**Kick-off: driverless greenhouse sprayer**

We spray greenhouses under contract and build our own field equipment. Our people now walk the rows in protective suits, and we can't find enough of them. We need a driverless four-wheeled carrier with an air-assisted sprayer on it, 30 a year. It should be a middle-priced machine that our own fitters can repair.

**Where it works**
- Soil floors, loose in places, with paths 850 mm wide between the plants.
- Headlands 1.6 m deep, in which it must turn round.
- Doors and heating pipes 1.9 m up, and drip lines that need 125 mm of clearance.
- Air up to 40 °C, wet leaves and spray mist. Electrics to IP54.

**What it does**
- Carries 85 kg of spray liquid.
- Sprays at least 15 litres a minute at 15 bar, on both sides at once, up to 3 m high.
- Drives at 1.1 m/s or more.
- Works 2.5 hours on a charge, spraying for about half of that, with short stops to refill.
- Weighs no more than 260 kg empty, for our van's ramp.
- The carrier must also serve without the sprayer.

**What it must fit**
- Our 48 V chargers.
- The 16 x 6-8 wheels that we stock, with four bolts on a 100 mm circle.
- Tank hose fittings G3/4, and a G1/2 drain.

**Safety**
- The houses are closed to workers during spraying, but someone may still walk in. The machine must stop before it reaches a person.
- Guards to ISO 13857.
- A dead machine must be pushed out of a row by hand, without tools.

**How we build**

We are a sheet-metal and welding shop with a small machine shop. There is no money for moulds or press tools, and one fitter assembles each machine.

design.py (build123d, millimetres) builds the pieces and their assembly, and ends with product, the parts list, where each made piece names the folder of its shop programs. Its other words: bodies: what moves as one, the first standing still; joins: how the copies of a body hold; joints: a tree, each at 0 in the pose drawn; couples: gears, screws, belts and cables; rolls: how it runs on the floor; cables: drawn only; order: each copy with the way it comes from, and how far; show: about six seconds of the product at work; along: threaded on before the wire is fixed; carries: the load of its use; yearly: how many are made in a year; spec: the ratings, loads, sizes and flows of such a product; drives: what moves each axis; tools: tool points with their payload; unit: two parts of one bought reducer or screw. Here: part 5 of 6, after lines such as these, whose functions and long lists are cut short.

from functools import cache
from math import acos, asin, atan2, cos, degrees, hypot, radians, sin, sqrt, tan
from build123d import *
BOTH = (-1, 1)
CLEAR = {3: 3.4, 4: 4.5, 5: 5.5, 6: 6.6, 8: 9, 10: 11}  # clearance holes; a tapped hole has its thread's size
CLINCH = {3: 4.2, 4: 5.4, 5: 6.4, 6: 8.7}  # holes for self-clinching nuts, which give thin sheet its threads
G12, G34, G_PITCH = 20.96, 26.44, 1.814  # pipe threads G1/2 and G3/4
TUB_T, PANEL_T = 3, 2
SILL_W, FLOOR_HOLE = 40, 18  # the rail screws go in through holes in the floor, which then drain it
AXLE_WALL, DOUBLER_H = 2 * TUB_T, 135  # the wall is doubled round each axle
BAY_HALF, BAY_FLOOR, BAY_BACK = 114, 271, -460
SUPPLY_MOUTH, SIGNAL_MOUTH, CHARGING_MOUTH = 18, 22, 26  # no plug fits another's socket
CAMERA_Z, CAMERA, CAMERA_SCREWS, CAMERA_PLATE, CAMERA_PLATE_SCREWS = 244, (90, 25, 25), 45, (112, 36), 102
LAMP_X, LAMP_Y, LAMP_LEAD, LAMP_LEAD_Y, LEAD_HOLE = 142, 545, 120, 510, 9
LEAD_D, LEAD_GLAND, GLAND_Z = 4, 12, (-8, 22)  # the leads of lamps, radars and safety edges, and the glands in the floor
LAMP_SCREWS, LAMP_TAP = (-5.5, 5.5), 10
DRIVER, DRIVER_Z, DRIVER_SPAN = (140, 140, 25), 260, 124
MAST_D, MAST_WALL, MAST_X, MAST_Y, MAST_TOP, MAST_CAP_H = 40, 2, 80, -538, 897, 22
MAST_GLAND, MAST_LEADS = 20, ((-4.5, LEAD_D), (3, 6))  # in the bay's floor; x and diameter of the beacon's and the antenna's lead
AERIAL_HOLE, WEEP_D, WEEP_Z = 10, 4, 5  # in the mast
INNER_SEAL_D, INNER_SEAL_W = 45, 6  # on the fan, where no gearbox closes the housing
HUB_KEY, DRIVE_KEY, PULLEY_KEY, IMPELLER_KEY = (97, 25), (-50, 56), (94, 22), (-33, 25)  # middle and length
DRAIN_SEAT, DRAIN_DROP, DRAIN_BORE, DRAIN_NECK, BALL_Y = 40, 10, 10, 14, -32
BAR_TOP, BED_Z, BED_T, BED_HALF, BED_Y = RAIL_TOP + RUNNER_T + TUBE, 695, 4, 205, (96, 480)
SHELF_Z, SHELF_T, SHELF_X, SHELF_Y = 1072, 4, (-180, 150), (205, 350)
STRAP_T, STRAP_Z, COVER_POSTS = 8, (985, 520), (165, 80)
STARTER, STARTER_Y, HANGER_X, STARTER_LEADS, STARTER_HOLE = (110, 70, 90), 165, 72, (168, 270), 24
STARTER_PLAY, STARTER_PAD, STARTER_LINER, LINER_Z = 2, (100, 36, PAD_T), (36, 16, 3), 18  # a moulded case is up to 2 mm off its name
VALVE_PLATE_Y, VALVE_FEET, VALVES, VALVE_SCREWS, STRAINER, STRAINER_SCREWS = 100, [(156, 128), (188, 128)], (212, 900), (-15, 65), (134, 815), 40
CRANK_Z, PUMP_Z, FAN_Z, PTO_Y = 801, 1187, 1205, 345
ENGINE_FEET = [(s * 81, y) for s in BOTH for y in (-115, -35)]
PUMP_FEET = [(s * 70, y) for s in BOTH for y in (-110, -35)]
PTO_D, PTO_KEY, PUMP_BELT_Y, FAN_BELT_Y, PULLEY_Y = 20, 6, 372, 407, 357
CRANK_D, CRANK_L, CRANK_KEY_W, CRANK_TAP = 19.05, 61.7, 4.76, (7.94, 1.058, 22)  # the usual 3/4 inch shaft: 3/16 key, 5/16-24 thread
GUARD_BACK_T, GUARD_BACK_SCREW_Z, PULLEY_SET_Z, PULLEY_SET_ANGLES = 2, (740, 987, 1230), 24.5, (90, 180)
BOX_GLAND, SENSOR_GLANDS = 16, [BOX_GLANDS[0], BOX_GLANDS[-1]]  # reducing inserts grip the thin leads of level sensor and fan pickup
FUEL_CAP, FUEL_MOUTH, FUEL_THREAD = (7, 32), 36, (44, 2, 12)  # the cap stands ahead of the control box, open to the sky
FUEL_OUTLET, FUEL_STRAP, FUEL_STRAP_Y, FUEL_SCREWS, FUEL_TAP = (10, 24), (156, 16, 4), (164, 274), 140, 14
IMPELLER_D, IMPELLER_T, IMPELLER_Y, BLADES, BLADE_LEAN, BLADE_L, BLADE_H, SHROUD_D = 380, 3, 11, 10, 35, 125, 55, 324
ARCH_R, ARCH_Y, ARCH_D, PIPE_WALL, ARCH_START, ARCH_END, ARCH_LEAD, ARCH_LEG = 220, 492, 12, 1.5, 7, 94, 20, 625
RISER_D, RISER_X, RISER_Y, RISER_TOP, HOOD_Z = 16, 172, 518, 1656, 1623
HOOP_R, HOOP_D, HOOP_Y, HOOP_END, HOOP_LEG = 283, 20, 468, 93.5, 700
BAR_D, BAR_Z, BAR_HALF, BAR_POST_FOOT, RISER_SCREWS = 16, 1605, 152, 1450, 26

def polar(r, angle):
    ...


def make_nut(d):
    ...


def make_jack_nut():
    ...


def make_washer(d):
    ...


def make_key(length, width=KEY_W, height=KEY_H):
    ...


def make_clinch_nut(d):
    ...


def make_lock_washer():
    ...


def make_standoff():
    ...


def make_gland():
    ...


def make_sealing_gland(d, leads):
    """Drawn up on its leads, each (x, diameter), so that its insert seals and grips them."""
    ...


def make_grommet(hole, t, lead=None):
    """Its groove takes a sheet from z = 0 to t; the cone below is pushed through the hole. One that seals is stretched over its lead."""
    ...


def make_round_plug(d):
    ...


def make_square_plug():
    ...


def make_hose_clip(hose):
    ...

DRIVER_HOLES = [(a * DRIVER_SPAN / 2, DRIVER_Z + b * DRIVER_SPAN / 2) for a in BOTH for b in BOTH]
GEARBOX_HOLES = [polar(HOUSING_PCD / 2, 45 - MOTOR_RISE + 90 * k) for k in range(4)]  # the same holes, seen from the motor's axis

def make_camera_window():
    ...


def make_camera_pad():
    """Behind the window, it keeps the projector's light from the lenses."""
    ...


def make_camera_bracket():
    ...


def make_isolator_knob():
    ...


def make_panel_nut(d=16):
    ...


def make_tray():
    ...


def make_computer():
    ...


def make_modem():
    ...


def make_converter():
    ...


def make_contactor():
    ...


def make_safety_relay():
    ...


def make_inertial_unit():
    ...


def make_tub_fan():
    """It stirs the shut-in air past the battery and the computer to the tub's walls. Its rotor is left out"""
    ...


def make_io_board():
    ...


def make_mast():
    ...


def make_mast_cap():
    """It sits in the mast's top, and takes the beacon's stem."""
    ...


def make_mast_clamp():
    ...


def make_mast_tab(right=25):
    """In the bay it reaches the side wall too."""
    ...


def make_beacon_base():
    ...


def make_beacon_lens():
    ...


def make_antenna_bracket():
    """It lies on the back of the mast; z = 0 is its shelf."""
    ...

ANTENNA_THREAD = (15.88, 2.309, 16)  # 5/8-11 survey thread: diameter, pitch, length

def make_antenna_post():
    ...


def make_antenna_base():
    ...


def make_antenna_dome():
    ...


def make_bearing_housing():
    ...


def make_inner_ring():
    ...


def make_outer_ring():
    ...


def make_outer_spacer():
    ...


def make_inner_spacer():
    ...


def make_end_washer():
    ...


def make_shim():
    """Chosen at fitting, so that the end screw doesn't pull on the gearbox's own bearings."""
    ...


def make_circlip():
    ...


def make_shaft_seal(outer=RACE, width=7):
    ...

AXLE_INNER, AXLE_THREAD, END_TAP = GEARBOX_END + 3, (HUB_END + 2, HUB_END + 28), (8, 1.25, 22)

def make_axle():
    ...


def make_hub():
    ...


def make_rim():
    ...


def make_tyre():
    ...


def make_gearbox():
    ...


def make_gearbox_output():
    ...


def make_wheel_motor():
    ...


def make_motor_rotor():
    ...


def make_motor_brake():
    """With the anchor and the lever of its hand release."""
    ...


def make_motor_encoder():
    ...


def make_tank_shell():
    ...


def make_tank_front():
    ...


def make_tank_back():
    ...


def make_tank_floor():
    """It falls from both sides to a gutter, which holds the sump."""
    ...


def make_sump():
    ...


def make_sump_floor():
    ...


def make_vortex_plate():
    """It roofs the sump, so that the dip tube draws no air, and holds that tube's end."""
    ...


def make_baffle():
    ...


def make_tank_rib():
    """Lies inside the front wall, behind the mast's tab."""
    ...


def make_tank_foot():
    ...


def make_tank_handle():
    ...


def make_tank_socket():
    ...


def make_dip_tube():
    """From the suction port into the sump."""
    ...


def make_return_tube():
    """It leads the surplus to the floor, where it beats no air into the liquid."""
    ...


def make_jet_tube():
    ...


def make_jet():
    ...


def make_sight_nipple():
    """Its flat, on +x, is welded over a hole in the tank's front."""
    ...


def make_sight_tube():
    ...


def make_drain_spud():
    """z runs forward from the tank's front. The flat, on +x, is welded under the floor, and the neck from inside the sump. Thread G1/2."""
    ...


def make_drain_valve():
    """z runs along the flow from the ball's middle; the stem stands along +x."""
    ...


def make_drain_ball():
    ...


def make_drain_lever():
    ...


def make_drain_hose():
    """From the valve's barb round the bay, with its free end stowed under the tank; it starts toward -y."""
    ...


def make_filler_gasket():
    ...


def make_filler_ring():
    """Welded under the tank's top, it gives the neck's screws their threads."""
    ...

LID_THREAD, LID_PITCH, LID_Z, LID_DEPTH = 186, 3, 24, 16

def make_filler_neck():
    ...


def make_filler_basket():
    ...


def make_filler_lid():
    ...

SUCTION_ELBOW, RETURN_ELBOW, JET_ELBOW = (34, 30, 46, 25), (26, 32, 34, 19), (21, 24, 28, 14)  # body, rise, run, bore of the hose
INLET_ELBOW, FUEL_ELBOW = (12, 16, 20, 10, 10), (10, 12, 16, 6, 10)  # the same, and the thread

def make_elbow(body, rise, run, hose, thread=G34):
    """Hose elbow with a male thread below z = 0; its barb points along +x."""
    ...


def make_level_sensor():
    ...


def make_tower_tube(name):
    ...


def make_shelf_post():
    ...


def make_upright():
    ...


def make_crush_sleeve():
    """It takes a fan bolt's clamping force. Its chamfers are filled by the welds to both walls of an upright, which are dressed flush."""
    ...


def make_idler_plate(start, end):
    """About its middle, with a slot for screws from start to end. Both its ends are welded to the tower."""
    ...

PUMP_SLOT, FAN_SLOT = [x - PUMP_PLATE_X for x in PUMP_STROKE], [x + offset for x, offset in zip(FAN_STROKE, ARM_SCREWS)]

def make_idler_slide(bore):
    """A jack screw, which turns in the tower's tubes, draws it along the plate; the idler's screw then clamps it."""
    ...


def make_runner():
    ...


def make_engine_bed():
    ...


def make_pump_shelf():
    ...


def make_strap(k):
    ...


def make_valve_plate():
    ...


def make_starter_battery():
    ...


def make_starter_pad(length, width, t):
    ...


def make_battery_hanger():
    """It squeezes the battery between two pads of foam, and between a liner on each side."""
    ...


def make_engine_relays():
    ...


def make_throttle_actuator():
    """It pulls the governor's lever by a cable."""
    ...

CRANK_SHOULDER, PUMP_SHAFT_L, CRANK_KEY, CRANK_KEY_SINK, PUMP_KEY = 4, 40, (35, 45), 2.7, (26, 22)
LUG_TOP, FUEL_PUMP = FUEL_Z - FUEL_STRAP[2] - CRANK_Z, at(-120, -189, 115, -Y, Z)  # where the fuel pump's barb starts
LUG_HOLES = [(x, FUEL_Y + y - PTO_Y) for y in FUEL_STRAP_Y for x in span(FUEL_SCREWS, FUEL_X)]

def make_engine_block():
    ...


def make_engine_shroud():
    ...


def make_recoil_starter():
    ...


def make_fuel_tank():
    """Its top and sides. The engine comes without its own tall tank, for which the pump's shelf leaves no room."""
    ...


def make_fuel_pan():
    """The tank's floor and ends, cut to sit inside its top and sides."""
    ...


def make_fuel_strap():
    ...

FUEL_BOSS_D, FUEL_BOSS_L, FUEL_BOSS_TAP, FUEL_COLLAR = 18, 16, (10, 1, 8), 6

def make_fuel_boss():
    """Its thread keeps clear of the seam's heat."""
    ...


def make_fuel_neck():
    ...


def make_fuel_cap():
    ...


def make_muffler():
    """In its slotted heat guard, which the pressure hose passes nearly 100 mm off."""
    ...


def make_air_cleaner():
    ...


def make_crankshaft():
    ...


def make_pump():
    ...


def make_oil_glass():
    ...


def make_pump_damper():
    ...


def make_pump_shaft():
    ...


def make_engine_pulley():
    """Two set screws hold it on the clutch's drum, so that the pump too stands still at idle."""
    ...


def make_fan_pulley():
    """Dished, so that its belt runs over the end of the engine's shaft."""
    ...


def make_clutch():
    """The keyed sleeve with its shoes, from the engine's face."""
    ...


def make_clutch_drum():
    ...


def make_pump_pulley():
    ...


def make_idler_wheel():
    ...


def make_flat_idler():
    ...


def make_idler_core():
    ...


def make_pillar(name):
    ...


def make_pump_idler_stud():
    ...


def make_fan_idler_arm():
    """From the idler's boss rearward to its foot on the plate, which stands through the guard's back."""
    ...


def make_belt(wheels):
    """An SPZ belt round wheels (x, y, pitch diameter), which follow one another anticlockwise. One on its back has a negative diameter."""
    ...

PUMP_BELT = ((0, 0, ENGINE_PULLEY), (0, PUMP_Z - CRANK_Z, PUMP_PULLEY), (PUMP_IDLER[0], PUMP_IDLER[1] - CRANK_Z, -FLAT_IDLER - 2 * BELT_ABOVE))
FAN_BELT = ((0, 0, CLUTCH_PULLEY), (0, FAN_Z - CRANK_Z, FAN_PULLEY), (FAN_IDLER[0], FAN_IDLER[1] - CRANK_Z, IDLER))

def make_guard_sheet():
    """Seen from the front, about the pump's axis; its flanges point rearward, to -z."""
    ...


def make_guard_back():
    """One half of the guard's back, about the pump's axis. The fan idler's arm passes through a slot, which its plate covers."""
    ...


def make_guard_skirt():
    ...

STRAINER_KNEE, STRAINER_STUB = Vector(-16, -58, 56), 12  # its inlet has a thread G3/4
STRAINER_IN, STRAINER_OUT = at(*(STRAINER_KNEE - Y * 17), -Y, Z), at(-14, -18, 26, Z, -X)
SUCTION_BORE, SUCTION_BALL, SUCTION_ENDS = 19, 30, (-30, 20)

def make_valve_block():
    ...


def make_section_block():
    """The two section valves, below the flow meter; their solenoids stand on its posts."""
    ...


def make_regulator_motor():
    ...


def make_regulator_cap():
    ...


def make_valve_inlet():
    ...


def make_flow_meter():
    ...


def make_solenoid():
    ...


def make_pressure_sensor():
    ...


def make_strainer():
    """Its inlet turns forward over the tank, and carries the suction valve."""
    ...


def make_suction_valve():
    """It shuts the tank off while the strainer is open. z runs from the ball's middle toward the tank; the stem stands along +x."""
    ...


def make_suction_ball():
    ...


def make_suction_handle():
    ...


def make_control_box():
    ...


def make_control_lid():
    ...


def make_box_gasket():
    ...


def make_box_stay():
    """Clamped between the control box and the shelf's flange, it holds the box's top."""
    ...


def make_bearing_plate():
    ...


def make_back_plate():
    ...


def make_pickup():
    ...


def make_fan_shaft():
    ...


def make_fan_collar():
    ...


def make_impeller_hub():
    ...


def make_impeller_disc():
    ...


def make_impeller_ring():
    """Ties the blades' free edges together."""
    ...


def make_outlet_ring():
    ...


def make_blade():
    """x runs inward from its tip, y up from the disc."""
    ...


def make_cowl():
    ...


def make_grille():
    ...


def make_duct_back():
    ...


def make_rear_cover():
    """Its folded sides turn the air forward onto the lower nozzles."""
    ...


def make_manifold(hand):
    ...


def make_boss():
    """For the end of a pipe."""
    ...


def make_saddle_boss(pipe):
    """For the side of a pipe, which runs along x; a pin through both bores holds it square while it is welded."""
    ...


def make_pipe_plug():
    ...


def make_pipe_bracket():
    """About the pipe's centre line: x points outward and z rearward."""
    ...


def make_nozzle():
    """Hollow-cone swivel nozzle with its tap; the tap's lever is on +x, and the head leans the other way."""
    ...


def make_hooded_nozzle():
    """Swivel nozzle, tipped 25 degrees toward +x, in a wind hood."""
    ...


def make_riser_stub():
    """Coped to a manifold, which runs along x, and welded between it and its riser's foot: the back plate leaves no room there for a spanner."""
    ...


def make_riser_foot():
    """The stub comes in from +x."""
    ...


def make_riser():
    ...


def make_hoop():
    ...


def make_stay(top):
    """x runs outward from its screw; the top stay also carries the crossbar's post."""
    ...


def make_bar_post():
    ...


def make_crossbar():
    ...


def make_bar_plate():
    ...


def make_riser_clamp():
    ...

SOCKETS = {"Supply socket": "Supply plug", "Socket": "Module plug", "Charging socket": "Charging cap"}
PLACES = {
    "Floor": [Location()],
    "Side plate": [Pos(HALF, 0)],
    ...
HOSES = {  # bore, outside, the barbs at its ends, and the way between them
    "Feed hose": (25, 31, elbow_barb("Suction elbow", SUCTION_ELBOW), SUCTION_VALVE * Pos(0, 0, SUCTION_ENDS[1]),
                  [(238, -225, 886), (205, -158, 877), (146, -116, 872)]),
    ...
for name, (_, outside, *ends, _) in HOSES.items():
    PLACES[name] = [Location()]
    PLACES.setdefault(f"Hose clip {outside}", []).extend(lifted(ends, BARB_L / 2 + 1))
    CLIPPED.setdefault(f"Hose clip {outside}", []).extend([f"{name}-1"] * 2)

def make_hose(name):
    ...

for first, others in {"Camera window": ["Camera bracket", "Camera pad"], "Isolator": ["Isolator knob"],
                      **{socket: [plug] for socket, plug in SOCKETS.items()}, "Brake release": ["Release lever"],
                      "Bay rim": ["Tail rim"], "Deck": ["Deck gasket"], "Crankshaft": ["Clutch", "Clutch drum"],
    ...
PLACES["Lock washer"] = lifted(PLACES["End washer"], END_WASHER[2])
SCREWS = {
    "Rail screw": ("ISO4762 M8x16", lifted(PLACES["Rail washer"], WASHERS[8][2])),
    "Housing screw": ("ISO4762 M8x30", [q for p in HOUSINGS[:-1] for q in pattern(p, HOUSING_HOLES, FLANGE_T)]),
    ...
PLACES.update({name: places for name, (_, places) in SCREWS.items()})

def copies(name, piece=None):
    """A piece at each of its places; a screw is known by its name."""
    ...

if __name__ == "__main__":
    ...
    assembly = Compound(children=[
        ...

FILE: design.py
        *copies("Tub fan", make_tub_fan()),  # Tub fan
        *copies("Tray", make_tray()),  # Tray
        *copies("Tray washer", make_washer(6)),  # Tray washer
        *copies("Computer", make_computer()),  # Computer
        *copies("Modem", make_modem()),  # Modem
        *copies("Converter", make_converter()),  # Converter
        *copies("Contactor", make_contactor()),  # Contactor
        *copies("Safety relay", make_safety_relay()),  # Safety relay
        *copies("Inertial unit", make_inertial_unit()),  # Inertial unit
        *copies("Board standoff", make_standoff()),  # Board standoff
        *copies("IO board", make_io_board()),  # IO board
        *copies("Mast", make_mast()),  # Mast
        *copies("Mast cap", make_mast_cap()),  # Mast cap
        *copies("Lower mast clamp", make_mast_clamp()),  # Lower mast clamp
        *copies("Upper mast clamp", make_mast_clamp()),  # Upper mast clamp
        *copies("Beacon base", make_beacon_base()),  # Beacon base
        *copies("Antenna bracket", make_antenna_bracket()),  # Antenna bracket
        *copies("Antenna post", make_antenna_post()),  # Antenna post
        *copies("Antenna base", make_antenna_base()),  # Antenna base
        *copies("Bearing housing", make_bearing_housing()),  # Bearing housing
        *copies("Outer ring", make_outer_ring()),  # Outer ring
        *copies("Outer spacer", make_outer_spacer()),  # Outer spacer
        *copies("Circlip", make_circlip()),  # Circlip
        *copies("Shaft seal", make_shaft_seal()),  # Shaft seal
        *copies("Inner seal", make_shaft_seal(INNER_SEAL_D, INNER_SEAL_W)),  # Inner seal
        *copies("Axle", make_axle()),  # Axle
        *copies("Shim", make_shim()),  # Shim
        *copies("Hub key", make_key(HUB_KEY[1])),  # Hub key
        *copies("Gearbox key", make_key(DRIVE_KEY[1])),  # Gearbox key
        *copies("End washer", make_end_washer()),  # End washer
        *copies("Hub washer", make_washer(16)),  # Hub washer
        *copies("Hub nut", make_nut(16)),  # Hub nut
        *copies("Rim", make_rim()),  # Rim
        *copies("Tyre", make_tyre()),  # Tyre
        *copies("Tank shell", make_tank_shell()),  # Tank shell
        *copies("Tank back", make_tank_back()),  # Tank back
        *copies("Baffle", make_baffle()),  # Baffle
        *copies("Tank rib", make_tank_rib()),  # Tank rib
        *copies("Tank foot", make_tank_foot()),  # Tank foot
        *copies("Foot washer", make_washer(8)),  # Foot washer
        *copies("Tank handle", make_tank_handle()),  # Tank handle
        *copies("Tank socket", make_tank_socket()),  # Tank socket
        *copies("Dip tube", make_dip_tube()),  # Dip tube
        *copies("Return tube", make_return_tube()),  # Return tube
        *copies("Sump", make_sump()),  # Sump
        *copies("Sump floor", make_sump_floor()),  # Sump floor
        *copies("Vortex plate", make_vortex_plate()),  # Vortex plate
        *copies("Jet tube", make_jet_tube()),  # Jet tube
        *copies("Jet", make_jet()),  # Jet
        *copies("Sight nipple", make_sight_nipple()),  # Sight nipple
        *copies("Sight tube", make_sight_tube()),  # Sight tube
        *copies("Sight clip", make_hose_clip(15)),  # Sight clip
        *copies("Drain spud", make_drain_spud()),  # Drain spud
        *copies("Drain valve", make_drain_valve()),  # Drain valve
        *copies("Drain hose", make_drain_hose()),  # Drain hose
        *copies("Drain clip", make_hose_clip(20)),  # Drain clip
        *copies("Filler gasket", make_filler_gasket()),  # Filler gasket
        *copies("Filler neck", make_filler_neck()),  # Filler neck
        *copies("Filler ring", make_filler_ring()),  # Filler ring
        *copies("Filler basket", make_filler_basket()),  # Filler basket
        *copies("Filler lid", make_filler_lid()),  # Filler lid
        *copies("Return elbow", make_elbow(*RETURN_ELBOW)),  # Return elbow
        *copies("Suction elbow", make_elbow(*SUCTION_ELBOW)),  # Suction elbow
        *copies("Jet elbow", make_elbow(*JET_ELBOW)),  # Jet elbow
        *copies("Level sensor", make_level_sensor()),  # Level sensor
        *copies("Runner", make_runner()),  # Runner
        *copies("Cross bar", make_tower_tube("Cross bar")),  # Cross bar

        *copies("Leg", make_tower_tube("Leg")),  # Leg
        *copies("Upright", make_upright()),  # Upright
        *copies("Bearer", make_tower_tube("Bearer")),  # Bearer
        *copies("Engine bed", make_engine_bed()),  # Engine bed
        *copies("Crush sleeve", make_crush_sleeve()),  # Crush sleeve
        *copies("Shelf post", make_shelf_post()),  # Shelf post
        *copies("Idler plate", make_idler_plate(*PUMP_SLOT)),  # Idler plate
        *copies("Fan idler plate", make_idler_plate(*FAN_SLOT)),  # Fan idler plate
        *copies("Engine relays", make_engine_relays()),  # Engine relays
        *copies("Throttle actuator", make_throttle_actuator()),  # Throttle actuator
        *copies("Pump shelf", make_pump_shelf()),  # Pump shelf
        *copies("Upper strap", make_strap(0)),  # Upper strap
        *copies("Lower strap", make_strap(1)),  # Lower strap
        *copies("Guard back", make_guard_back()),  # Guard back
        *copies("Valve plate", make_valve_plate()),  # Valve plate
        *copies("Starter battery", make_starter_battery()),  # Starter battery
        *copies("Starter pad", make_starter_pad(*STARTER_PAD)),  # Starter pad
        *copies("Starter liner", make_starter_pad(*STARTER_LINER)),  # Starter liner
        *copies("Engine block", make_engine_block()),  # Engine block
        *copies("Crankshaft", make_crankshaft()),  # Crankshaft
        *copies("Crank key", make_key(CRANK_KEY[1], CRANK_KEY_W, CRANK_KEY_W)),  # Crank key
        *copies("Engine pulley", make_engine_pulley()),  # Engine pulley
        *copies("Clutch", make_clutch()),  # Clutch
        *copies("Clutch drum", make_clutch_drum()),  # Clutch drum
        *copies("Pump", make_pump()),  # Pump
        *copies("Pressure damper", make_pump_damper()),  # Pressure damper
        *copies("Suction damper", make_pump_damper()),  # Suction damper
        *copies("Pump shaft", make_pump_shaft()),  # Pump shaft
        *copies("Pump key", make_key(PUMP_KEY[1], PTO_KEY, PTO_KEY)),  # Pump key
        *copies("Pump pulley", make_pump_pulley()),  # Pump pulley
        *copies("Pump belt", make_belt(PUMP_BELT)),  # Pump belt
        *copies("Fan belt", make_belt(FAN_BELT)),  # Fan belt
        *copies("Idler wheel", make_idler_wheel()),  # Idler wheel
        *copies("Flat idler wheel", make_flat_idler()),  # Flat idler wheel
        *copies("Pump idler stud", make_pump_idler_stud()),  # Pump idler stud
        *copies("Fan idler arm", make_fan_idler_arm()),  # Fan idler arm
        *copies("Arm washer", make_washer(8)),  # Arm washer
        *copies("Pump idler slide", make_idler_slide(8)),  # Pump idler slide
        *copies("Fan idler slide", make_idler_slide(CLEAR[8])),  # Fan idler slide
        *copies("Jack nut", make_jack_nut()),  # Jack nut
        *copies("Guard sheet", make_guard_sheet()),  # Guard sheet
        *copies("Valve block", make_valve_block()),  # Valve block
        *copies("Right solenoid", make_solenoid()),  # Right solenoid
        *copies("Left solenoid", make_solenoid()),  # Left solenoid
        *copies("Pressure sensor", make_pressure_sensor()),  # Pressure sensor
        *copies("Strainer", make_strainer()),  # Strainer
        *copies("Suction valve", make_suction_valve()),  # Suction valve
        *copies("Suction ball", make_suction_ball()),  # Suction ball
        *copies("Suction handle", make_suction_handle()),  # Suction handle
        *copies("Control box", make_control_box()),  # Control box
        *copies("Box gasket", make_box_gasket()),  # Box gasket
        *copies("Box stay", make_box_stay()),  # Box stay
        *copies("Gland", make_gland()),  # Gland
        *copies("Sensor gland", make_sealing_gland(BOX_GLAND, ((0, LEAD_D),))),  # Sensor gland
        *copies("Gland nut", make_panel_nut()),  # Gland nut
        *copies("Bearing plate", make_bearing_plate()),  # Bearing plate
        *copies("Back plate", make_back_plate()),  # Back plate
        *copies("Speed pickup", make_pickup()),  # Speed pickup
        *copies("Fan shaft", make_fan_shaft()),  # Fan shaft
        *copies("Pulley key", make_key(PULLEY_KEY[1])),  # Pulley key
        *copies("Fan collar", make_fan_collar()),  # Fan collar
        *copies("Impeller hub", make_impeller_hub()),  # Impeller hub
        *copies("Impeller disc", make_impeller_disc()),  # Impeller disc
        *copies("Impeller ring", make_impeller_ring()),  # Impeller ring
        *copies("Blade", make_blade()),  # Blade
        *copies("Fan washer", make_washer(8)),  # Fan washer
        *copies("Fan nut", make_nut(8)),  # Fan nut
        *copies("Cowl", make_cowl()),  # Cowl
        *copies("Cowl post", make_pillar("Cowl post")),  # Cowl post
        *copies("Outlet ring", make_outlet_ring()),  # Outlet ring
        *copies("Grille", make_grille()),  # Grille
        *copies("Grille washer", make_washer(5)),  # Grille washer
        *copies("Cover post", make_pillar("Cowl post")),  # Cover post
        *copies("Stay pillar", make_pillar("Stay pillar")),  # Stay pillar
        *copies("Left manifold", make_manifold(-1)),  # Left manifold
        *copies("Boss", make_boss()),  # Boss
        *copies("Nozzle boss", make_saddle_boss(ARCH_D)),  # Nozzle boss
        *copies("Riser boss", make_saddle_boss(RISER_D)),  # Riser boss
        *copies("Pipe plug", make_pipe_plug()),  # Pipe plug
        *copies("Pipe bracket", make_pipe_bracket()),  # Pipe bracket
        *copies("Nozzle", make_nozzle()),  # Nozzle
        *copies("Riser stub", make_riser_stub()),  # Riser stub
        *copies("Riser foot", make_riser_foot()),  # Riser foot
        *copies("Inlet elbow", make_elbow(*INLET_ELBOW)),  # Inlet elbow
        *copies("Riser", make_riser()),  # Riser
        *copies("Hooded nozzle", make_hooded_nozzle()),  # Hooded nozzle
        *copies("Hoop", make_hoop()),  # Hoop
        *copies("Hoop plug", make_round_plug(HOOP_D)),  # Hoop plug
        *copies("Crossbar plug", make_round_plug(BAR_D)),  # Crossbar plug
        *copies("Square plug", make_square_plug()),  # Square plug
        *copies("Lead gland", make_sealing_gland(LEAD_GLAND, ((0, LEAD_D),))),  # Lead gland
        *copies("Lead gland nut", make_panel_nut(LEAD_GLAND)),  # Lead gland nut
        *copies("Panel grommet", make_grommet(LEAD_HOLE, PANEL_T, LEAD_D)),  # Panel grommet
        *copies("Mast grommet", make_grommet(AERIAL_HOLE, TUB_T)),  # Mast grommet
        *copies("Mast gland", make_sealing_gland(MAST_GLAND, MAST_LEADS)),  # Mast gland
        *copies("Mast gland nut", make_panel_nut(MAST_GLAND)),  # Mast gland nut
        *copies("Bed grommet", make_grommet(STARTER_HOLE, BED_T)),  # Bed grommet
        *copies("Top stay", make_stay(True)),  # Top stay
        *copies("Side stay", make_stay(False)),  # Side stay
        *copies("Hoop lug", make_pillar("Hoop lug")),  # Hoop lug
        *copies("Bar post", make_bar_post()),  # Bar post
        *copies("Post nut", make_nut(6)),  # Post nut
        *copies("Crossbar", make_crossbar()),  # Crossbar
        *copies("Bar plate", make_bar_plate()),  # Bar plate
        *copies("Riser clamp", make_riser_clamp()),  # Riser clamp
        *copies("Riser nut", make_nut(5)),  # Riser nut
        *copies("Feed hose", make_hose("Feed hose")),  # Feed hose
        *copies("Hose clip 31", make_hose_clip(31)),  # Hose clip 31
        *copies("Suction hose", make_hose("Suction hose")),  # Suction hose
        *copies("Pressure hose", make_hose("Pressure hose")),  # Pressure hose
        *copies("Hose clip 27", make_hose_clip(27)),  # Hose clip 27
        *copies("Return hose", make_hose("Return hose")),  # Return hose
        *copies("Jet hose", make_hose("Jet hose")),  # Jet hose
        *copies("Hose clip 20", make_hose_clip(20)),  # Hose clip 20
        *copies("Left section hose", make_hose("Left section hose")),  # Left section hose
        *copies("Hose clip 16", make_hose_clip(16)),  # Hose clip 16
        *copies("Right section hose", make_hose("Right section hose")),  # Right section hose
        *copies("Fuel hose", make_hose("Fuel hose")),  # Fuel hose
        *copies("Hose clip 10", make_hose_clip(10)),  # Hose clip 10
        *copies("Camera bracket", make_camera_bracket()),  # Camera bracket
        *copies("Camera window", make_camera_window()),  # Camera window
        *copies("Camera pad", make_camera_pad()),  # Camera pad
        *copies("Isolator knob", make_isolator_knob()),  # Isolator knob
        *copies("Bay tab", make_mast_tab(BAY_HALF - MAST_X)),  # Bay tab
        *copies("Tank tab", make_mast_tab()),  # Tank tab
        *copies("Beacon lens", make_beacon_lens()),  # Beacon lens
        *copies("Antenna dome", make_antenna_dome()),  # Antenna dome
        *copies("Inner ring", make_inner_ring()),  # Inner ring
        *copies("Inner spacer", make_inner_spacer()),  # Inner spacer
        *copies("Hub", make_hub()),  # Hub
        *copies("Gearbox", make_gearbox()),  # Gearbox
        *copies("Gearbox output", make_gearbox_output()),  # Gearbox output
        *copies("Wheel motor", make_wheel_motor()),  # Wheel motor
        *copies("Motor rotor", make_motor_rotor()),  # Motor rotor
        *copies("Motor brake", make_motor_brake()),  # Motor brake
        *copies("Motor encoder", make_motor_encoder()),  # Motor encoder
        *copies("Tank front", make_tank_front()),  # Tank front
        *copies("Tank floor", make_tank_floor()),  # Tank floor
        *copies("Drain ball", make_drain_ball()),  # Drain ball
        *copies("Drain lever", make_drain_lever()),  # Drain lever
        *copies("Battery hanger", make_battery_hanger()),  # Battery hanger
        *copies("Engine shroud", make_engine_shroud()),  # Engine shroud
        *copies("Recoil starter", make_recoil_starter()),  # Recoil starter
        *copies("Fuel tank", make_fuel_tank()),  # Fuel tank
        *copies("Fuel pan", make_fuel_pan()),  # Fuel pan
        *copies("Fuel strap", make_fuel_strap()),  # Fuel strap
        *copies("Fuel neck", make_fuel_neck()),  # Fuel neck
        *copies("Fuel cap", make_fuel_cap()),  # Fuel cap
        *copies("Fuel boss", make_fuel_boss()),  # Fuel boss
        *copies("Fuel elbow", make_elbow(*FUEL_ELBOW)),  # Fuel elbow
        *copies("Muffler", make_muffler()),  # Muffler
        *copies("Air cleaner", make_air_cleaner()),  # Air cleaner
        *copies("Oil glass", make_oil_glass()),  # Oil glass
        *copies("Idler core", make_idler_core()),  # Idler core
        *copies("Flat idler core", make_idler_core()),  # Flat idler core
        *copies("Guard skirt", make_guard_skirt()),  # Guard skirt
        *copies("Regulator motor", make_regulator_motor()),  # Regulator motor
        *copies("Regulator cap", make_regulator_cap()),  # Regulator cap
        *copies("Valve inlet", make_valve_inlet()),  # Valve inlet
        *copies("Flow meter", make_flow_meter()),  # Flow meter
        *copies("Section block", make_section_block()),  # Section block
        *copies("Control lid", make_control_lid()),  # Control lid
        *copies("Fan pulley", make_fan_pulley()),  # Fan pulley
        *copies("Duct back", make_duct_back()),  # Duct back
        *copies("Rear cover", make_rear_cover()),  # Rear cover
        *copies("Right manifold", make_manifold(1)),  # Right manifold
        *copies("Lock washer", make_lock_washer()),  # Lock washer
        *copies("Rail screw"),  # Rail screw
        *copies("Housing screw"),  # Housing screw
        *copies("End screw"),  # End screw
        *copies("Crank screw"),  # Crank screw
        *copies("Pulley set screw"),  # Pulley set screw
        *copies("Drum set screw"),  # Drum set screw
        *copies("Wheel bolt"),  # Wheel bolt
        *copies("Driver screw"),  # Driver screw
        *copies("Strap screw"),  # Strap screw
        *copies("Tray screw"),  # Tray screw
        *copies("Tub fan screw"),  # Tub fan screw
        *copies("Radar screw"),  # Radar screw
        *copies("Unit screw"),  # Unit screw
        *copies("Board screw"),  # Board screw
        *copies("Lamp screw"),  # Lamp screw
        *copies("Bumper screw"),  # Bumper screw
        *copies("Camera screw"),  # Camera screw
        *copies("Window screw"),  # Window screw
        *copies("Socket screw"),  # Socket screw
        *copies("Isolator screw"),  # Isolator screw
        *copies("Keeper screw"),  # Keeper screw
        *copies("Fuse bracket screw"),  # Fuse bracket screw
        *copies("Fuse screw"),  # Fuse screw
        *copies("Release screw"),  # Release screw
        *copies("Deck screw"),  # Deck screw
        *copies("Deck end screw"),  # Deck end screw
        *copies("Clamp screw"),  # Clamp screw
        *copies("Mast set screw"),  # Mast set screw
        *copies("Mast screw"),  # Mast screw
        *copies("Mast clip screw"),  # Mast clip screw
        *copies("Antenna screw"),  # Antenna screw
        *copies("Filler screw"),  # Filler screw
        *copies("Foot screw"),  # Foot screw
        *copies("Runner screw"),  # Runner screw
        *copies("Engine screw"),  # Engine screw
        *copies("Fuel tank screw"),  # Fuel tank screw
        *copies("Pump screw"),  # Pump screw
        *copies("Hanger screw"),  # Hanger screw
        *copies("Bed unit screw"),  # Bed unit screw
        *copies("Guard foot screw"),  # Guard foot screw
        *copies("Guard back screw"),  # Guard back screw
        *copies("Guard top screw"),  # Guard top screw
        *copies("Skirt screw"),  # Skirt screw
        *copies("Pump idler bolt"),  # Pump idler bolt
        *copies("Idler screw"),  # Idler screw
        *copies("Tension screw"),  # Tension screw
        *copies("Arm screw"),  # Arm screw
        *copies("Jack screw"),  # Jack screw
        *copies("Valve foot screw"),  # Valve foot screw
        *copies("Valve screw"),  # Valve screw
        *copies("Box screw"),  # Box screw
        *copies("Box top screw"),  # Box top screw
        *copies("Box board screw"),  # Box board screw
        *copies("Box lid screw"),  # Box lid screw
        *copies("Fan housing screw"),  # Fan housing screw
        *copies("Fan bolt"),  # Fan bolt
        *copies("Pillar screw"),  # Pillar screw
        *copies("Cowl screw"),  # Cowl screw
        *copies("Grille screw"),  # Grille screw
        *copies("Cover screw"),  # Cover screw
        *copies("Bracket screw"),  # Bracket screw
        *copies("Stay screw"),  # Stay screw
        *copies("Lug screw"),  # Lug screw
        *copies("Post bolt"),  # Post bolt
        *copies("Riser screw"),  # Riser screw
        *copies("Clinch nut M5", make_clinch_nut(5)),  # Clinch nut M5
        *copies("Clinch nut M6", make_clinch_nut(6)),  # Clinch nut M6
        *copies("Clinch nut M4", make_clinch_nut(4)),  # Clinch nut M4
        *copies("Clinch nut M3", make_clinch_nut(3)),  # Clinch nut M3
    ])


# ---------------------------------------------------------------- the product

S235, S355, STAINLESS, C45, FREE_STEEL = "mild steel S235", "structural steel S355", "stainless steel 304", "steel C45", "free-cutting steel 11SMnPb30"
SHEET_ALLOY, BAR_ALLOY, PROFILE_ALLOY = "aluminium 5052-H32", "aluminium 6061-T6", "aluminium 6063-T6"
BLUE, PALE, WHITE, GREY, ZINC = "#1b3352 paint", "#a9aeb3 paint", "#d5d7d2 paint", "#5d6466 paint", "zinc steel"
BLACK, DARK, RED, ORANGE = "#1c1d20 plastic", "#2b2c30 paint", "#c8302c plastic", "#e8901c rubber"


def made(material, finish, *names, folder=None):
    return {name: {"folder": folder or name.lower().replace(" ", "_"), "material": material, "finish": finish} for name in names}


def bought(what, finish, material, grams, *threads, **more):
    return {"bought": what, "finish": finish, "material": material, "grams": grams, **({"threads": list(threads)} if threads else {}), **more}


def thread(d, pitch, start, end, male=False):
    return {"male": male, "d": d, "pitch": pitch, "from": list(start), "to": list(end)}


def stem(d, pitch, length):
    """A male thread from z = 0 down."""
    return thread(d, pitch, (0, 0, 0), (0, 0, -length), True)


def end_thread(tap, length):
    """In the end of a shaft of that length."""
    return thread(*tap[:2], (0, 0, length), (0, 0, length - tap[2]))


def every(*names):
    return [f"{name}-{k + 1}" for name in names for k in range(len(PLACES[name]))]


def share(k, of, *names):
    """The k-th of so many equal shares of these pieces' copies."""
    return [c for name in names for c in every(name)[k * len(PLACES[name]) // of:(k + 1) * len(PLACES[name]) // of]]


def joined(how, many, *hosts):
    return [[c, host, how] for c in many for host in hosts]


def paired(how, some, others):
    return [[a, b, how] for a, b in zip(some, others)]


def put(names, way=None, travel=60, **more):
    """One step of the assembly: a piece's name stands for all its copies."""
    names = (every(names) if names in PLACES else [names]) if isinstance(names, str) else names
    return {"put": names, **({"from": [round(v, 4) for v in way], "travel": travel} if way is not None else {}), **more}


def driven(names, travel=70):
    """Steps that put screws, nuts or fittings in along their own axes."""
    ways = {}
    for c in every(names) if isinstance(names, str) else names:
        name, _, k = c.rpartition("-")
        ways.setdefault(tuple(round(v, 4) + 0 for v in Plane(PLACES[name][int(k) - 1]).z_dir), []).append(c)
    return [put(some, way, travel) for way, some in ways.items()]


def singly(name, travel):
    return [step for c in every(name) for step in driven([c], travel)]


def group(name, *steps):
    return {"group": name, "steps": list(steps)}


def path(names, *moves):
    return put(names, path=[list(m) for m in moves])


GEARMOTOR = "right-angle hypoid gearbox 50:1, hollow shaft 24, with brushless motor 48 V 500 W, encoder and spring brake 24 V with hand release"
GEARMOTOR_PARTS = ("Gearbox", "Gearbox output", "Wheel motor", "Motor rotor", "Motor brake", "Motor encoder")
PETROL_ENGINE = "petrol engine 196 cm3 4.1 kW 3600 rpm without tank, with pulse fuel pump, electric start 12 V and automatic choke, shaft 3/4 inch"
ENGINE_PARTS = ("Engine block", "Crankshaft", "Engine shroud", "Recoil starter", "Muffler", "Air cleaner")
DIAPHRAGM_PUMP, PUMP_PARTS = "diaphragm pump 30 L/min 2 MPa 650 rpm", ("Pump", "Pump shaft", "Oil glass", "Pressure damper", "Suction damper")
VALVE_UNIT = "sprayer control unit 12 V 2 MPa with motor regulator, relief valve, two solenoid valves, flow meter and pressure sensor"
VALVE_PARTS = ("Valve block", "Regulator motor", "Regulator cap", "Valve inlet", "Flow meter", "Section block",
               "Left solenoid", "Right solenoid", "Pressure sensor")
WHEEL_UNIT, BALL_VALVE, BELT_IDLER = "wheel 16 x 6-8, pneumatic, steel rim 4 x 100", "ball valve G1/2 with hose barb 14", "belt idler SPZ 63 with ball bearing"
FLAT_BELT_IDLER, SUCTION_UNIT = "flat belt idler 125 x 16 with ball bearing", "ball valve G3/4 with hose barb 25"
SUCTION_PARTS = ("Suction valve", "Suction ball", "Suction handle")
CLUTCH = "centrifugal clutch, bore 3/4 inch, engaging at 2,200 rpm, with pulley SPZ 100 and a hub 34 for a second one"
BRAKE_RELEASE, ANTENNA = "panel-mounted hand release lever IP65 with four pull cables and a switch", "combination antenna for satellites, LTE and 868 MHz, 5/8-11 mount"
CONNECTORS = [f"keyed circular connector IP67, shell {mouth}, {poles}" for mouth, poles in (
    (SUPPLY_MOUTH, "3 poles 10 A"), (SIGNAL_MOUTH, "8 poles 3 A"), (CHARGING_MOUTH, "2 poles 30 A and 4 pilot contacts"))]

PIECES = {
    **made(S235, BLUE, "Floor", "Bulkhead", "Front panel", "Rear panel", "Ledge", "Plug bay", "Bay wall", "Bay rim", "Tail rim",
           "Camera bracket", "Bay tab", "Tray tab", "Runner", "Cross bar", "Leg", "Upright", "Crush sleeve", "Idler plate", "Fan idler plate",
           "Bearer", "Engine bed", "Shelf post", "Pump shelf", "Bearing plate", "Hoop", "Hoop lug", "Weld boss", "Crossbar"),
    **made(S355, BLUE, "Side plate", "Left side plate", "Doubler", "Upper strap", "Lower strap",
           "Valve plate", "Box stay", "Top stay", "Side stay", "Bar post", "Bar plate"),
    **made(S235, "#27517c paint", "Camera plate"),
    **made(S235, ZINC, "Battery strap", "Battery hanger", "Pump idler slide", "Fan idler slide"),
    **made(S355, ZINC, "Antenna bracket"),
    **made(STAINLESS, BLUE, "Tank shell", "Tank front", "Tank back", "Tank floor", "Tank foot",
           "Tank handle", "Tank socket", "Tank tab", "Sight nipple", "Drain spud", "Sump", "Sump floor"),
    **made(STAINLESS, "stainless steel", "Baffle", "Tank rib", "Dip tube", "Return tube", "Vortex plate", "Jet tube", "Left manifold", "Right manifold",
           "Boss", "Nozzle boss", "Riser boss", "Pipe plug", "Pipe bracket", "Riser", "Riser stub", "Riser foot", "Antenna post", "Filler ring", "Fan collar"),
    **made(C45, ZINC, "Axle", "Fan shaft"),
    **made(C45, DARK, "Hub"),
    **made(FREE_STEEL, DARK, "Bearing housing"),
    **made(FREE_STEEL, ZINC, "Outer spacer", "Inner spacer", "End washer", "Engine pulley", "Pump idler stud"),
    **made(PROFILE_ALLOY, "aluminium", "Rail", "Bumper carrier", "Deck rib"),
    **made(PROFILE_ALLOY, WHITE, "Mast"),
    **made(BAR_ALLOY, WHITE, "Mast cap"),
    **made(BAR_ALLOY, DARK, "Fuel boss"),
    **made(SHEET_ALLOY, DARK, "Fuel tank", "Fuel pan", "Fuel strap"),
    **made(BAR_ALLOY, WHITE, "Lower mast clamp", folder="mast_clamp"),
    **made(BAR_ALLOY, GREY, "Upper mast clamp", folder="mast_clamp"),
    **made(BAR_ALLOY, "aluminium", "Fan pulley", "Impeller hub", "Stay pillar", "Fan idler arm"),
    **made(BAR_ALLOY, PALE, "Cowl post"),
    **made(BAR_ALLOY, BLUE, "Cover post", folder="cowl_post"),
    **made(SHEET_ALLOY, "aluminium", "Tray", "Fuse bracket", "Impeller disc", "Impeller ring", "Blade"),
    **made(SHEET_ALLOY, PALE, "Back plate", "Cowl", "Outlet ring", "Hatch"),
    **made(SHEET_ALLOY, BLUE, "Deck", "Duct back", "Rear cover", "Guard sheet", "Guard skirt", "Guard back"),
    **made("PA12", "#b4b8b4 plastic", "Right rail cap", "Left rail cap", "Hatch keeper"),
    **made("PA12", BLACK, "Control box", "Control lid", "Riser clamp"),
    **made("acrylic", "clear", "Camera window"),
    **made("rubber EPDM", "black rubber", "Filler gasket"),
    **made("foam", "black rubber", "Battery pad", "Starter pad", "Starter liner", "Camera pad", "Deck gasket", "Hatch gasket", "Box gasket"),  # closed-cell EPDM
    **made("FR4", "green", "IO board"),
    **{name: {"bought": size, "finish": "stainless steel"} for name, (size, _) in SCREWS.items()},
    # These clamp thin plate that shakes. The faces that they clamp on hubs, engine bed and pump shelf are masked, and stay bare.
    **{name: {"bought": f"{SCREWS[name][0]} with thread lock DIN 267-28", "finish": "stainless steel"} for name in ("Wheel bolt", "Engine screw", "Pump screw")},
    "Crank screw": bought("hexagon screw 5/16-24 UNF x 1 1/4", ZINC, "steel", 17, stem(*CRANK_TAP[:2], 31.75)),
    **{name: {"bought": size} for name, size in {"Hub nut": "ISO7040 M16", "Fan nut": "ISO7040 M8", "Post nut": "ISO7040 M6", "Riser nut": "ISO7040 M5",
                                                 "Board standoff": "STANDOFF M3x8", "Gland": "GLAND M16", "Tray washer": "ISO7089 M6", "Jack nut": "ISO4032 M6"}.items()},
    **{name: bought("sealed ball bearing 6205-2RS C3, 25 x 52 x 15", "steel", "steel", grams) for name, grams in (("Inner ring", 45), ("Outer ring", 83))},
    **dict.fromkeys(("Rail washer", "Foot washer", "Fan washer", "Arm washer"), {"bought": "ISO7089 M8"}),
    "Grille washer": bought("large washer 5.3 x 20 x 1.5", "stainless steel", STAINLESS, 3.4),
    **{f"Clinch nut M{d}": {"bought": f"CLINCH M{d}"} for d in CLINCH},
    "Lock washer": bought("wedge-locking washer pair M8", ZINC, "steel", 1.7),
    "Shim": bought("shim ring 24 x 32, 0.5 to 1.5 thick", "steel", "steel", 2.7),
    **dict.fromkeys(("Rail nut", "Tank nut", "Runner nut"),
                    bought("slot nut M8 for slot 8, with a spring ball that keeps it where it is set", ZINC, "steel", 11, thread(8, 1.25, (0, 0, 1.5), (0, 0, -7)))),
    **{name: bought(f"lock nut M{d} x 1.5", BLACK, "PA6", d / 8, thread(d, 1.5, (0, 0, 0), (0, 0, 4))) for name, d in (
        ("Start button nut", 16), ("Side button nut", 16), ("Gland nut", 16), ("Lead gland nut", LEAD_GLAND), ("Mast gland nut", MAST_GLAND))},
    **{name: bought(f"cable gland M{d} x 1.5 IP68 with sealing ring, {insert}", BLACK, "PA6", grams, stem(d, 1.5, -GLAND_Z[0])) for name, d, insert, grams in (
        ("Lead gland", LEAD_GLAND, "for a lead of 3 to 6 mm", 4), ("Mast gland", MAST_GLAND, "insert for leads of 4 and 6 mm", 10),
        ("Sensor gland", BOX_GLAND, "reducing insert for a lead of 2 to 6 mm", 7))},
    **{name: bought(f"parallel key DIN 6885 A {size}", "steel", "steel", grams) for name, size, grams in (
        ("Hub key", "8x7x25", 10), ("Gearbox key", "8x7x56", 24), ("Pulley key", "8x7x22", 9),
        ("Pump key", "6x6x22", 6))},
    "Crank key": bought("parallel key 3/16 x 3/16 inch, 45 long", "steel", "steel", 8),
    "Hub washer": bought("thick washer DIN 7349 17 x 40 x 6", ZINC, "steel", 48),
    **{name: bought(f"grommet for a {hole} mm hole in {t} mm sheet", "black rubber", "rubber EPDM", grams) for name, hole, t, grams in (
        ("Mast grommet", AERIAL_HOLE, TUB_T, 1), ("Bed grommet", STARTER_HOLE, BED_T, 2))},
    "Panel grommet": bought(f"sealing grommet IP67 for a {LEAD_HOLE} mm hole in {PANEL_T} mm sheet and a {LEAD_D} mm lead", "black rubber", "rubber EPDM", 0.6),
    "Drain plug": bought(f"duckbill drain grommet for a {FLOOR_HOLE} mm hole in {TUB_T} mm sheet", "black rubber", "rubber EPDM", 3),
    **{name: bought(f"finned end plug {size}", BLACK, "LDPE", grams, flexible=True)
       for name, size, grams in (("Hoop plug", "20", 1), ("Crossbar plug", "16", 0.7), ("Square plug", "40 x 40", 4))},
    "Circlip": bought("circlip DIN 472 52 x 2", "blackened steel", "spring steel", 8, flexible=True),
    "Shaft seal": bought("double-lip shaft seal 32 x 52 x 7", "black rubber", "rubber NBR", 14),
    "Inner seal": bought("double-lip shaft seal 32 x 45 x 6", "black rubber", "rubber NBR", 9),
    "Tyre": bought(WHEEL_UNIT, "#2a2826 rubber", "rubber NR", 2900),
    "Rim": bought(WHEEL_UNIT, DARK, "steel", 1500),
    "Gearbox": bought(GEARMOTOR, "aluminium", "aluminium", 1300,
                      *[thread(8, 1.25, (x, y, -AXLE_WALL), (x, y, -AXLE_WALL - 16)) for x, y in GEARBOX_HOLES]),
    "Gearbox output": bought(GEARMOTOR, "steel", "steel", 650),
    "Wheel motor": bought(GEARMOTOR, DARK, "aluminium", 1700),
    "Motor rotor": bought(GEARMOTOR, "steel", "steel", 800),
    "Motor brake": bought(GEARMOTOR, ZINC, "steel", 600),
    "Motor encoder": bought(GEARMOTOR, BLACK, "PC", 50),
    "Battery": bought("lithium iron phosphate battery 48 V 40 Ah with protection board and thermistor", DARK, "steel", 19000),
    "Motor driver": bought("dual-channel brushless motor driver 48 V 2 x 30 A with CAN, safe torque off, safe direction and speed, and safe brake outputs",
                           DARK, "aluminium", 450, *[thread(5, 0.8, (x, z - DRIVER_Z, 0), (x, z - DRIVER_Z, 9)) for x, z in DRIVER_HOLES]),
    "Computer": bought("vision computer 12 V 25 W, cooled through its case", DARK, "aluminium", 800),
    "Modem": bought("wireless modem and satellite receiver 12 V 4 W", "aluminium", "aluminium", 150),
    "Converter": bought("DC converter 48 V to 12 V 15 A with input fuse", "aluminium", "aluminium", 400),
    "Contactor": bought("contactor 48 V 100 A with precharge, coil 12 V", BLACK, "PA6", 350),
    "Safety relay": bought("configurable two-channel safety relay 12 V with monitored reset, muting and radio stop receiver 868 MHz", "#e0b818 plastic", "PC", 250),
    "Inertial unit": bought("inertial measurement unit, USB 5 V", "#d06a18 paint", "aluminium", 20),
    "Main fuse": bought("fuse holder 58 V with fuses of 80 A and 20 A", BLACK, "PA6", 70),
    "Fuse block": bought("blade fuse block 12 V, six ways: 5, 3, 3, 2, 1 and 1 A", BLACK, "PA6", 80),
    "Charge relay": bought("relay 60 V DC 30 A, coil 12 V", BLACK, "PA6", 70),
    "Brake release": bought(BRAKE_RELEASE, DARK, "steel", 260),
    "Release lever": bought(BRAKE_RELEASE, BLACK, "PA6", 30),
    "Tub fan": bought("axial fan 120 x 25, 12 V 3 W", BLACK, "PA6", 140),
    "Radar": bought("safety radar 60 GHz with a stop output for people and a range output for all echoes, 12 V 2 W, 4 m, IP67", BLACK, "PC", 110),
    "Safety edge": bought("safety edge 20 x 20, 380 long", "black rubber", "rubber EPDM", 130),
    "Lamp": bought("LED work lamp 12 V 6 W", "#9a9c90 paint", "aluminium", 130, *[thread(5, 0.8, (0, y, 0), (0, y, -LAMP_TAP)) for y in LAMP_SCREWS]),
    "Camera": bought("stereo depth camera with infrared projector, USB 5 V", DARK, "aluminium", 72,
                     *[thread(3, 0.5, (s * CAMERA_SCREWS / 2, 0, -CAMERA[2]), (s * CAMERA_SCREWS / 2, 0, 6 - CAMERA[2])) for s in BOTH]),
    "Stop button": bought("emergency stop button head 22 mm, 40 mm mushroom", RED, "PA6", 35, stem(22, 1.5, 14)),
    "Stop contact": bought("contact block, two break contacts 24 V 3 A", BLACK, "PA6", 35, thread(22, 1.5, (0, 0, 0), (0, 0, -14))),
    **{name: bought(what, BLACK, "PA6", 25) for name, what in zip(SOCKETS, CONNECTORS)},
    **{name: bought(what, "#303136 plastic", "PA6", grams) for name, what, grams in zip(SOCKETS.values(), CONNECTORS, (70, 70, 60))},
    "Isolator": bought("battery isolator switch 48 V 100 A", "#a8923c plastic", "PA6", 140),
    "Isolator knob": bought("battery isolator switch 48 V 100 A", "#5a1c18 plastic", "PA6", 15),
    "Start button": bought("start push button 16 mm 24 V 1 A", "#2c6a48 plastic", "PA6", 15, stem(16, 1.5, 12)),
    "Reset button": bought("push button 16 mm 24 V 1 A IP65", "#2850a0 plastic", "PA6", 15, stem(16, 1.5, 12)),
    "Override button": bought("push button 16 mm 24 V 1 A IP65 with two make contacts", BLACK, "PA6", 15, stem(16, 1.5, 12)),
    "Beacon base": bought("LED dome beacon 12 V 2 W", BLACK, "PC", 50),
    "Beacon lens": bought("LED dome beacon 12 V 2 W", "#19e6b4 plastic", "PC", 20),
    "Antenna base": bought(ANTENNA, DARK, "aluminium", 220, thread(*ANTENNA_THREAD[:2], (0, 0, 0), (0, 0, 19))),
    "Antenna dome": bought(ANTENNA, "#d4d8e0 plastic", "ASA", 130),
    "Sight tube": bought("translucent hose 11 x 15", "#4c4c4a plastic", "TPE", 35, tube=15),
    "Sight clip": bought("hose clip 12 to 20", "stainless steel", STAINLESS, 5),
    "Drain hose": bought("spray hose 14 x 20", ORANGE, "rubber EPDM", 85, tube=20),
    "Drain clip": bought("hose clip 16 to 25", "stainless steel", STAINLESS, 6),
    **{f"Hose clip {d}": bought(f"hose clip {size}", "stainless steel", STAINLESS, grams)
       for d, size, grams in ((10, "8 to 12", 4), (16, "12 to 20", 5), (20, "16 to 25", 6), (27, "20 to 32", 7), (31, "25 to 40", 7))},
    **{name: bought(f"{kind} hose {HOSES[name][0]} x {HOSES[name][1]}", finish, "rubber EPDM", grams, tube=HOSES[name][1])
       for name, kind, finish, grams in (
        ("Feed hose", "spiral suction", "#34363a rubber", 120), ("Suction hose", "suction", "#8a8d90 rubber", 135),
        ("Pressure hose", "20 bar spray", ORANGE, 240), ("Return hose", "return", "#7c8078 rubber", 175),
        ("Jet hose", "20 bar spray", "black rubber", 55), ("Left section hose", "20 bar spray", ORANGE, 120),
        ("Right section hose", "20 bar spray", ORANGE, 100))},
    "Fuel hose": bought("fuel hose 6 x 10", "black rubber", "rubber NBR", 9, tube=HOSES["Fuel hose"][1]),
    "Fuel elbow": bought("hose elbow M10 x 1 x 6 with fuel screen", ZINC, "steel", 20, stem(10, 1, 6)),
    "Fuel neck": bought("weld-on filler neck M44 x 2", DARK, BAR_ALLOY, 27,
                        thread(*FUEL_THREAD[:2], (0, 0, FUEL_COLLAR + FUEL_THREAD[2]), (0, 0, FUEL_COLLAR - 2), True)),

    "Fuel cap": bought("vented fuel cap M44 x 2", BLACK, "PA6", 40, thread(*FUEL_THREAD[:2], (0, 0, 0), (0, 0, FUEL_THREAD[2]))),
    "Suction valve": bought(SUCTION_UNIT, "stainless steel", STAINLESS, 190,
                            thread(G34, G_PITCH, (0, 0, SUCTION_ENDS[0]), (0, 0, SUCTION_ENDS[0] + STRAINER_STUB + 1))),
    "Suction ball": bought(SUCTION_UNIT, "stainless steel", STAINLESS, 55),
    "Suction handle": bought(SUCTION_UNIT, "#8a2430 paint", "aluminium", 12),
    "Drain valve": bought(BALL_VALVE, "stainless steel", STAINLESS, 150, thread(G12, G_PITCH, (0, 0, BALL_Y + 6), (0, 0, BALL_Y + 19))),
    "Drain ball": bought(BALL_VALVE, "stainless steel", STAINLESS, 25),
    "Drain lever": bought(BALL_VALVE, "#c23a48 plastic", "steel", 30),
    "Filler neck": bought("tank lid ring 8 inch", BLACK, "PP", 130, thread(LID_THREAD, LID_PITCH, (0, 0, LID_Z), (0, 0, 5))),
    "Filler basket": bought("filler strainer basket 150", BLACK, "PP", 80),
    "Filler lid": bought("vented tank lid 8 inch", "#2e2f33 plastic", "PP", 420, stem(LID_THREAD, LID_PITCH, LID_DEPTH)),
    "Return elbow": bought("hose elbow G3/4 x 19", BLACK, "PP", 35, stem(G34, G_PITCH, 0.4 * G34)),
    "Suction elbow": bought("hose elbow G3/4 x 25", "stainless steel", STAINLESS, 220, stem(G34, G_PITCH, 0.4 * G34)),
    "Jet elbow": bought("hose elbow G3/4 x 14", "stainless steel", STAINLESS, 110, stem(G34, G_PITCH, 0.4 * G34)),
    "Inlet elbow": bought("hose elbow M10 x 1 x 10", "stainless steel", STAINLESS, 25, stem(10, 1, 6)),
    "Level sensor": bought("ultrasonic level sensor 12 V, G3/4", BLACK, "PP", 45, stem(G34, G_PITCH, 10)),
    "Starter battery": bought("sealed lead battery 12 V 5 Ah", BLACK, "ABS", 1700),
    "Engine block": bought(PETROL_ENGINE, "#3c3d40 paint", "aluminium", 9800,
                           *[thread(8, 1.25, (x, y, BED_Z - CRANK_Z), (x, y, BED_Z - CRANK_Z + 16)) for x, y in ENGINE_FEET],
                           *[thread(6, 1, (x, y, LUG_TOP), (x, y, LUG_TOP - FUEL_TAP)) for x, y in LUG_HOLES]),
    "Crankshaft": bought(PETROL_ENGINE, "steel", "steel", 2900, end_thread(CRANK_TAP, CRANK_L)),
    "Engine shroud": bought(PETROL_ENGINE, "#a82630 paint", "steel", 900),
    "Recoil starter": bought(PETROL_ENGINE, DARK, "steel", 500),
    "Muffler": bought(PETROL_ENGINE, DARK, "steel", 1300),
    "Air cleaner": bought(PETROL_ENGINE, "#2e2f33 plastic", "PP", 450),
    "Clutch": bought(CLUTCH, ZINC, "steel", 800),
    "Clutch drum": bought(CLUTCH, ZINC, "steel", 900),
    "Engine relays": bought("relay box 12 V IP67: starter relay, and run relay whose break contact earths the ignition", BLACK, "PA6", 150),
    "Throttle actuator": bought("throttle actuator 12 V 0.5 A with pull cable and return spring", DARK, "aluminium", 260),
    "Pump": bought(DIAPHRAGM_PUMP, DARK, "aluminium", 5200,
                   *[thread(8, 1.25, (x, y, SHELF_Z - PUMP_Z), (x, y, SHELF_Z - PUMP_Z + 16)) for x, y in PUMP_FEET]),
    "Pump shaft": bought(DIAPHRAGM_PUMP, "steel", "steel", 750, end_thread(END_TAP, PUMP_SHAFT_L)),
    "Oil glass": bought(DIAPHRAGM_PUMP, "#3a3c46 plastic", "PA6", 120),
    **dict.fromkeys(("Pressure damper", "Suction damper"), bought(DIAPHRAGM_PUMP, "#2f8f7c paint", "aluminium", 250)),
    "Pump pulley": bought("V-belt pulley SPZ 355, one groove, bore 20, keyed, two set screw holes", "aluminium", "aluminium", 1500,
                          *[thread(6, 1, (*polar(PTO_D / 2, a), PULLEY_SET_Z), (*polar(24, a), PULLEY_SET_Z)) for a in PULLEY_SET_ANGLES]),
    "Pump belt": bought("V-belt SPZ 1537", "black rubber", "rubber CR", 113),
    "Fan belt": bought("V-belt SPZ 1212", "black rubber", "rubber CR", 87),
    "Idler wheel": bought(BELT_IDLER, BLACK, "PA6-GF30", 70),
    "Idler core": bought(BELT_IDLER, "stainless steel", STAINLESS, 40),
    "Flat idler wheel": bought(FLAT_BELT_IDLER, BLACK, "PA6-GF30", 140),
    "Flat idler core": bought(FLAT_BELT_IDLER, "stainless steel", STAINLESS, 40),
    "Valve block": bought(VALVE_UNIT, BLACK, "PA6-GF30", 830, *[thread(6, 1, (0, 0, z), (0, -9, z)) for z in VALVE_SCREWS]),
    "Regulator motor": bought(VALVE_UNIT, "#a39c90 plastic", "PA6", 300),
    "Regulator cap": bought(VALVE_UNIT, "#e05a48 plastic", "PA6", 5),
    "Valve inlet": bought(VALVE_UNIT, "stainless steel", STAINLESS, 120),
    "Flow meter": bought(VALVE_UNIT, BLACK, "PA6-GF30", 40),
    "Section block": bought(VALVE_UNIT, BLACK, "PA6-GF30", 150),
    **dict.fromkeys(("Left solenoid", "Right solenoid"), bought(VALVE_UNIT, "#6a6e58 paint", "steel", 150)),
    "Pressure sensor": bought(VALVE_UNIT, "stainless steel", STAINLESS, 50),
    "Strainer": bought("suction strainer 50 mesh, inlet G3/4, barb 25", BLACK, "PP", 300,
                       thread(G34, G_PITCH, (STRAINER_IN * Pos(0, 0, STRAINER_STUB)).position, STRAINER_IN.position, True),
                       *[thread(6, 1, (s * STRAINER_SCREWS / 2, 0, 0), (s * STRAINER_SCREWS / 2, -9, 0)) for s in BOTH]),
    "Speed pickup": bought("inductive sensor M8 x 1, 12 V, 3 mm on any metal", "stainless steel",
                           STAINLESS, 15, thread(8, 1, (0, 0, 0), (0, 0, STRAP_T + IMPELLER_Y - 2), True)),
    "Grille": bought("wire fan guard 300, domed, slots under 6 mm", "chrome", "steel", 420),
    "Nozzle": bought("hollow-cone swivel nozzle 80 deg 0.6 L/min with tap and drip stop, M10 x 1", "#77726a paint", STAINLESS, 38, stem(10, 1, 6)),
    "Hooded nozzle": bought("swivel spray nozzle 0.6 L/min with hood, M10 x 1", "#e8583a plastic", "PP", 20, stem(10, 1, 6)),
    "Jet": bought("agitator jet 2 mm, M10 x 1", "stainless steel", STAINLESS, 14, stem(10, 1, 6)),
}

LEFT_BOSSES, RIGHT_BOSSES = ([*share(k, 2, "Nozzle boss"), f"Boss-{k + 1}"] for k in range(2))
TOP_BOSSES, TANK_BOSS, SIDES = ["Riser boss-1", "Boss-3", "Riser boss-2", "Boss-4"], ["Boss-5"], every("Left side plate", "Side plate")
STRAP_BOSSES, TOWER_BOSSES, BAY_BOSSES, TAIL_BOSSES = (every("Weld boss")[a:b] for a, b in ((0, 4), (4, 10), (10, 14), (14, None)))

# All welds are TIG on stainless steel and aluminium, and MAG on mild steel. The impeller is balanced to G 6.3 after welding.
# The tub's floor, sides, end panels and bay are seam-welded tight. Threads that carry liquid are made up with sealant, and each rail
# is bedded in it on its sill and against the panels and rims; the sealant isn't drawn
JOINS = [
    *joined("weld", SIDES, "Floor-1", *every("Bulkhead")), *joined("weld", every("Bulkhead"), "Floor-1"),
    *paired("weld", every("Doubler"), SIDES * 2), *joined("weld", every("Doubler") + STRAP_BOSSES, "Floor-1"),
    *joined("weld", every("Front panel", "Rear panel"), "Floor-1", *SIDES),
    *joined("weld", every("Plug bay", "Bay rim", "Camera bracket"), "Front panel-1"), *joined("weld", every("Ledge", "Tail rim"), "Rear panel-1"),
    *joined("weld", every("Bay wall", "Bay rim", "Bay tab"), "Plug bay-1"), *joined("weld", every("Bay rim", "Bay tab"), "Bay wall-1"),
    *joined("weld", BAY_BOSSES, "Bay rim-1"), *joined("weld", TAIL_BOSSES, "Tail rim-1"),
    *[join for k in range(2) for join in joined("weld", share(k, 2, "Tray tab"), f"Bulkhead-{k + 1}") + joined("weld", share(k, 2, "Crush sleeve"), f"Upright-{k + 1}")],
    *joined("weld", every("Idler plate"), "Shelf post-1", "Shelf post-2"), *joined("weld", every("Fan idler plate"), *every("Upright")),
    *joined("weld", every("Fuel pan", "Fuel neck"), "Fuel tank-1"), *joined("weld", every("Fuel strap", "Fuel boss"), "Fuel pan-1"),
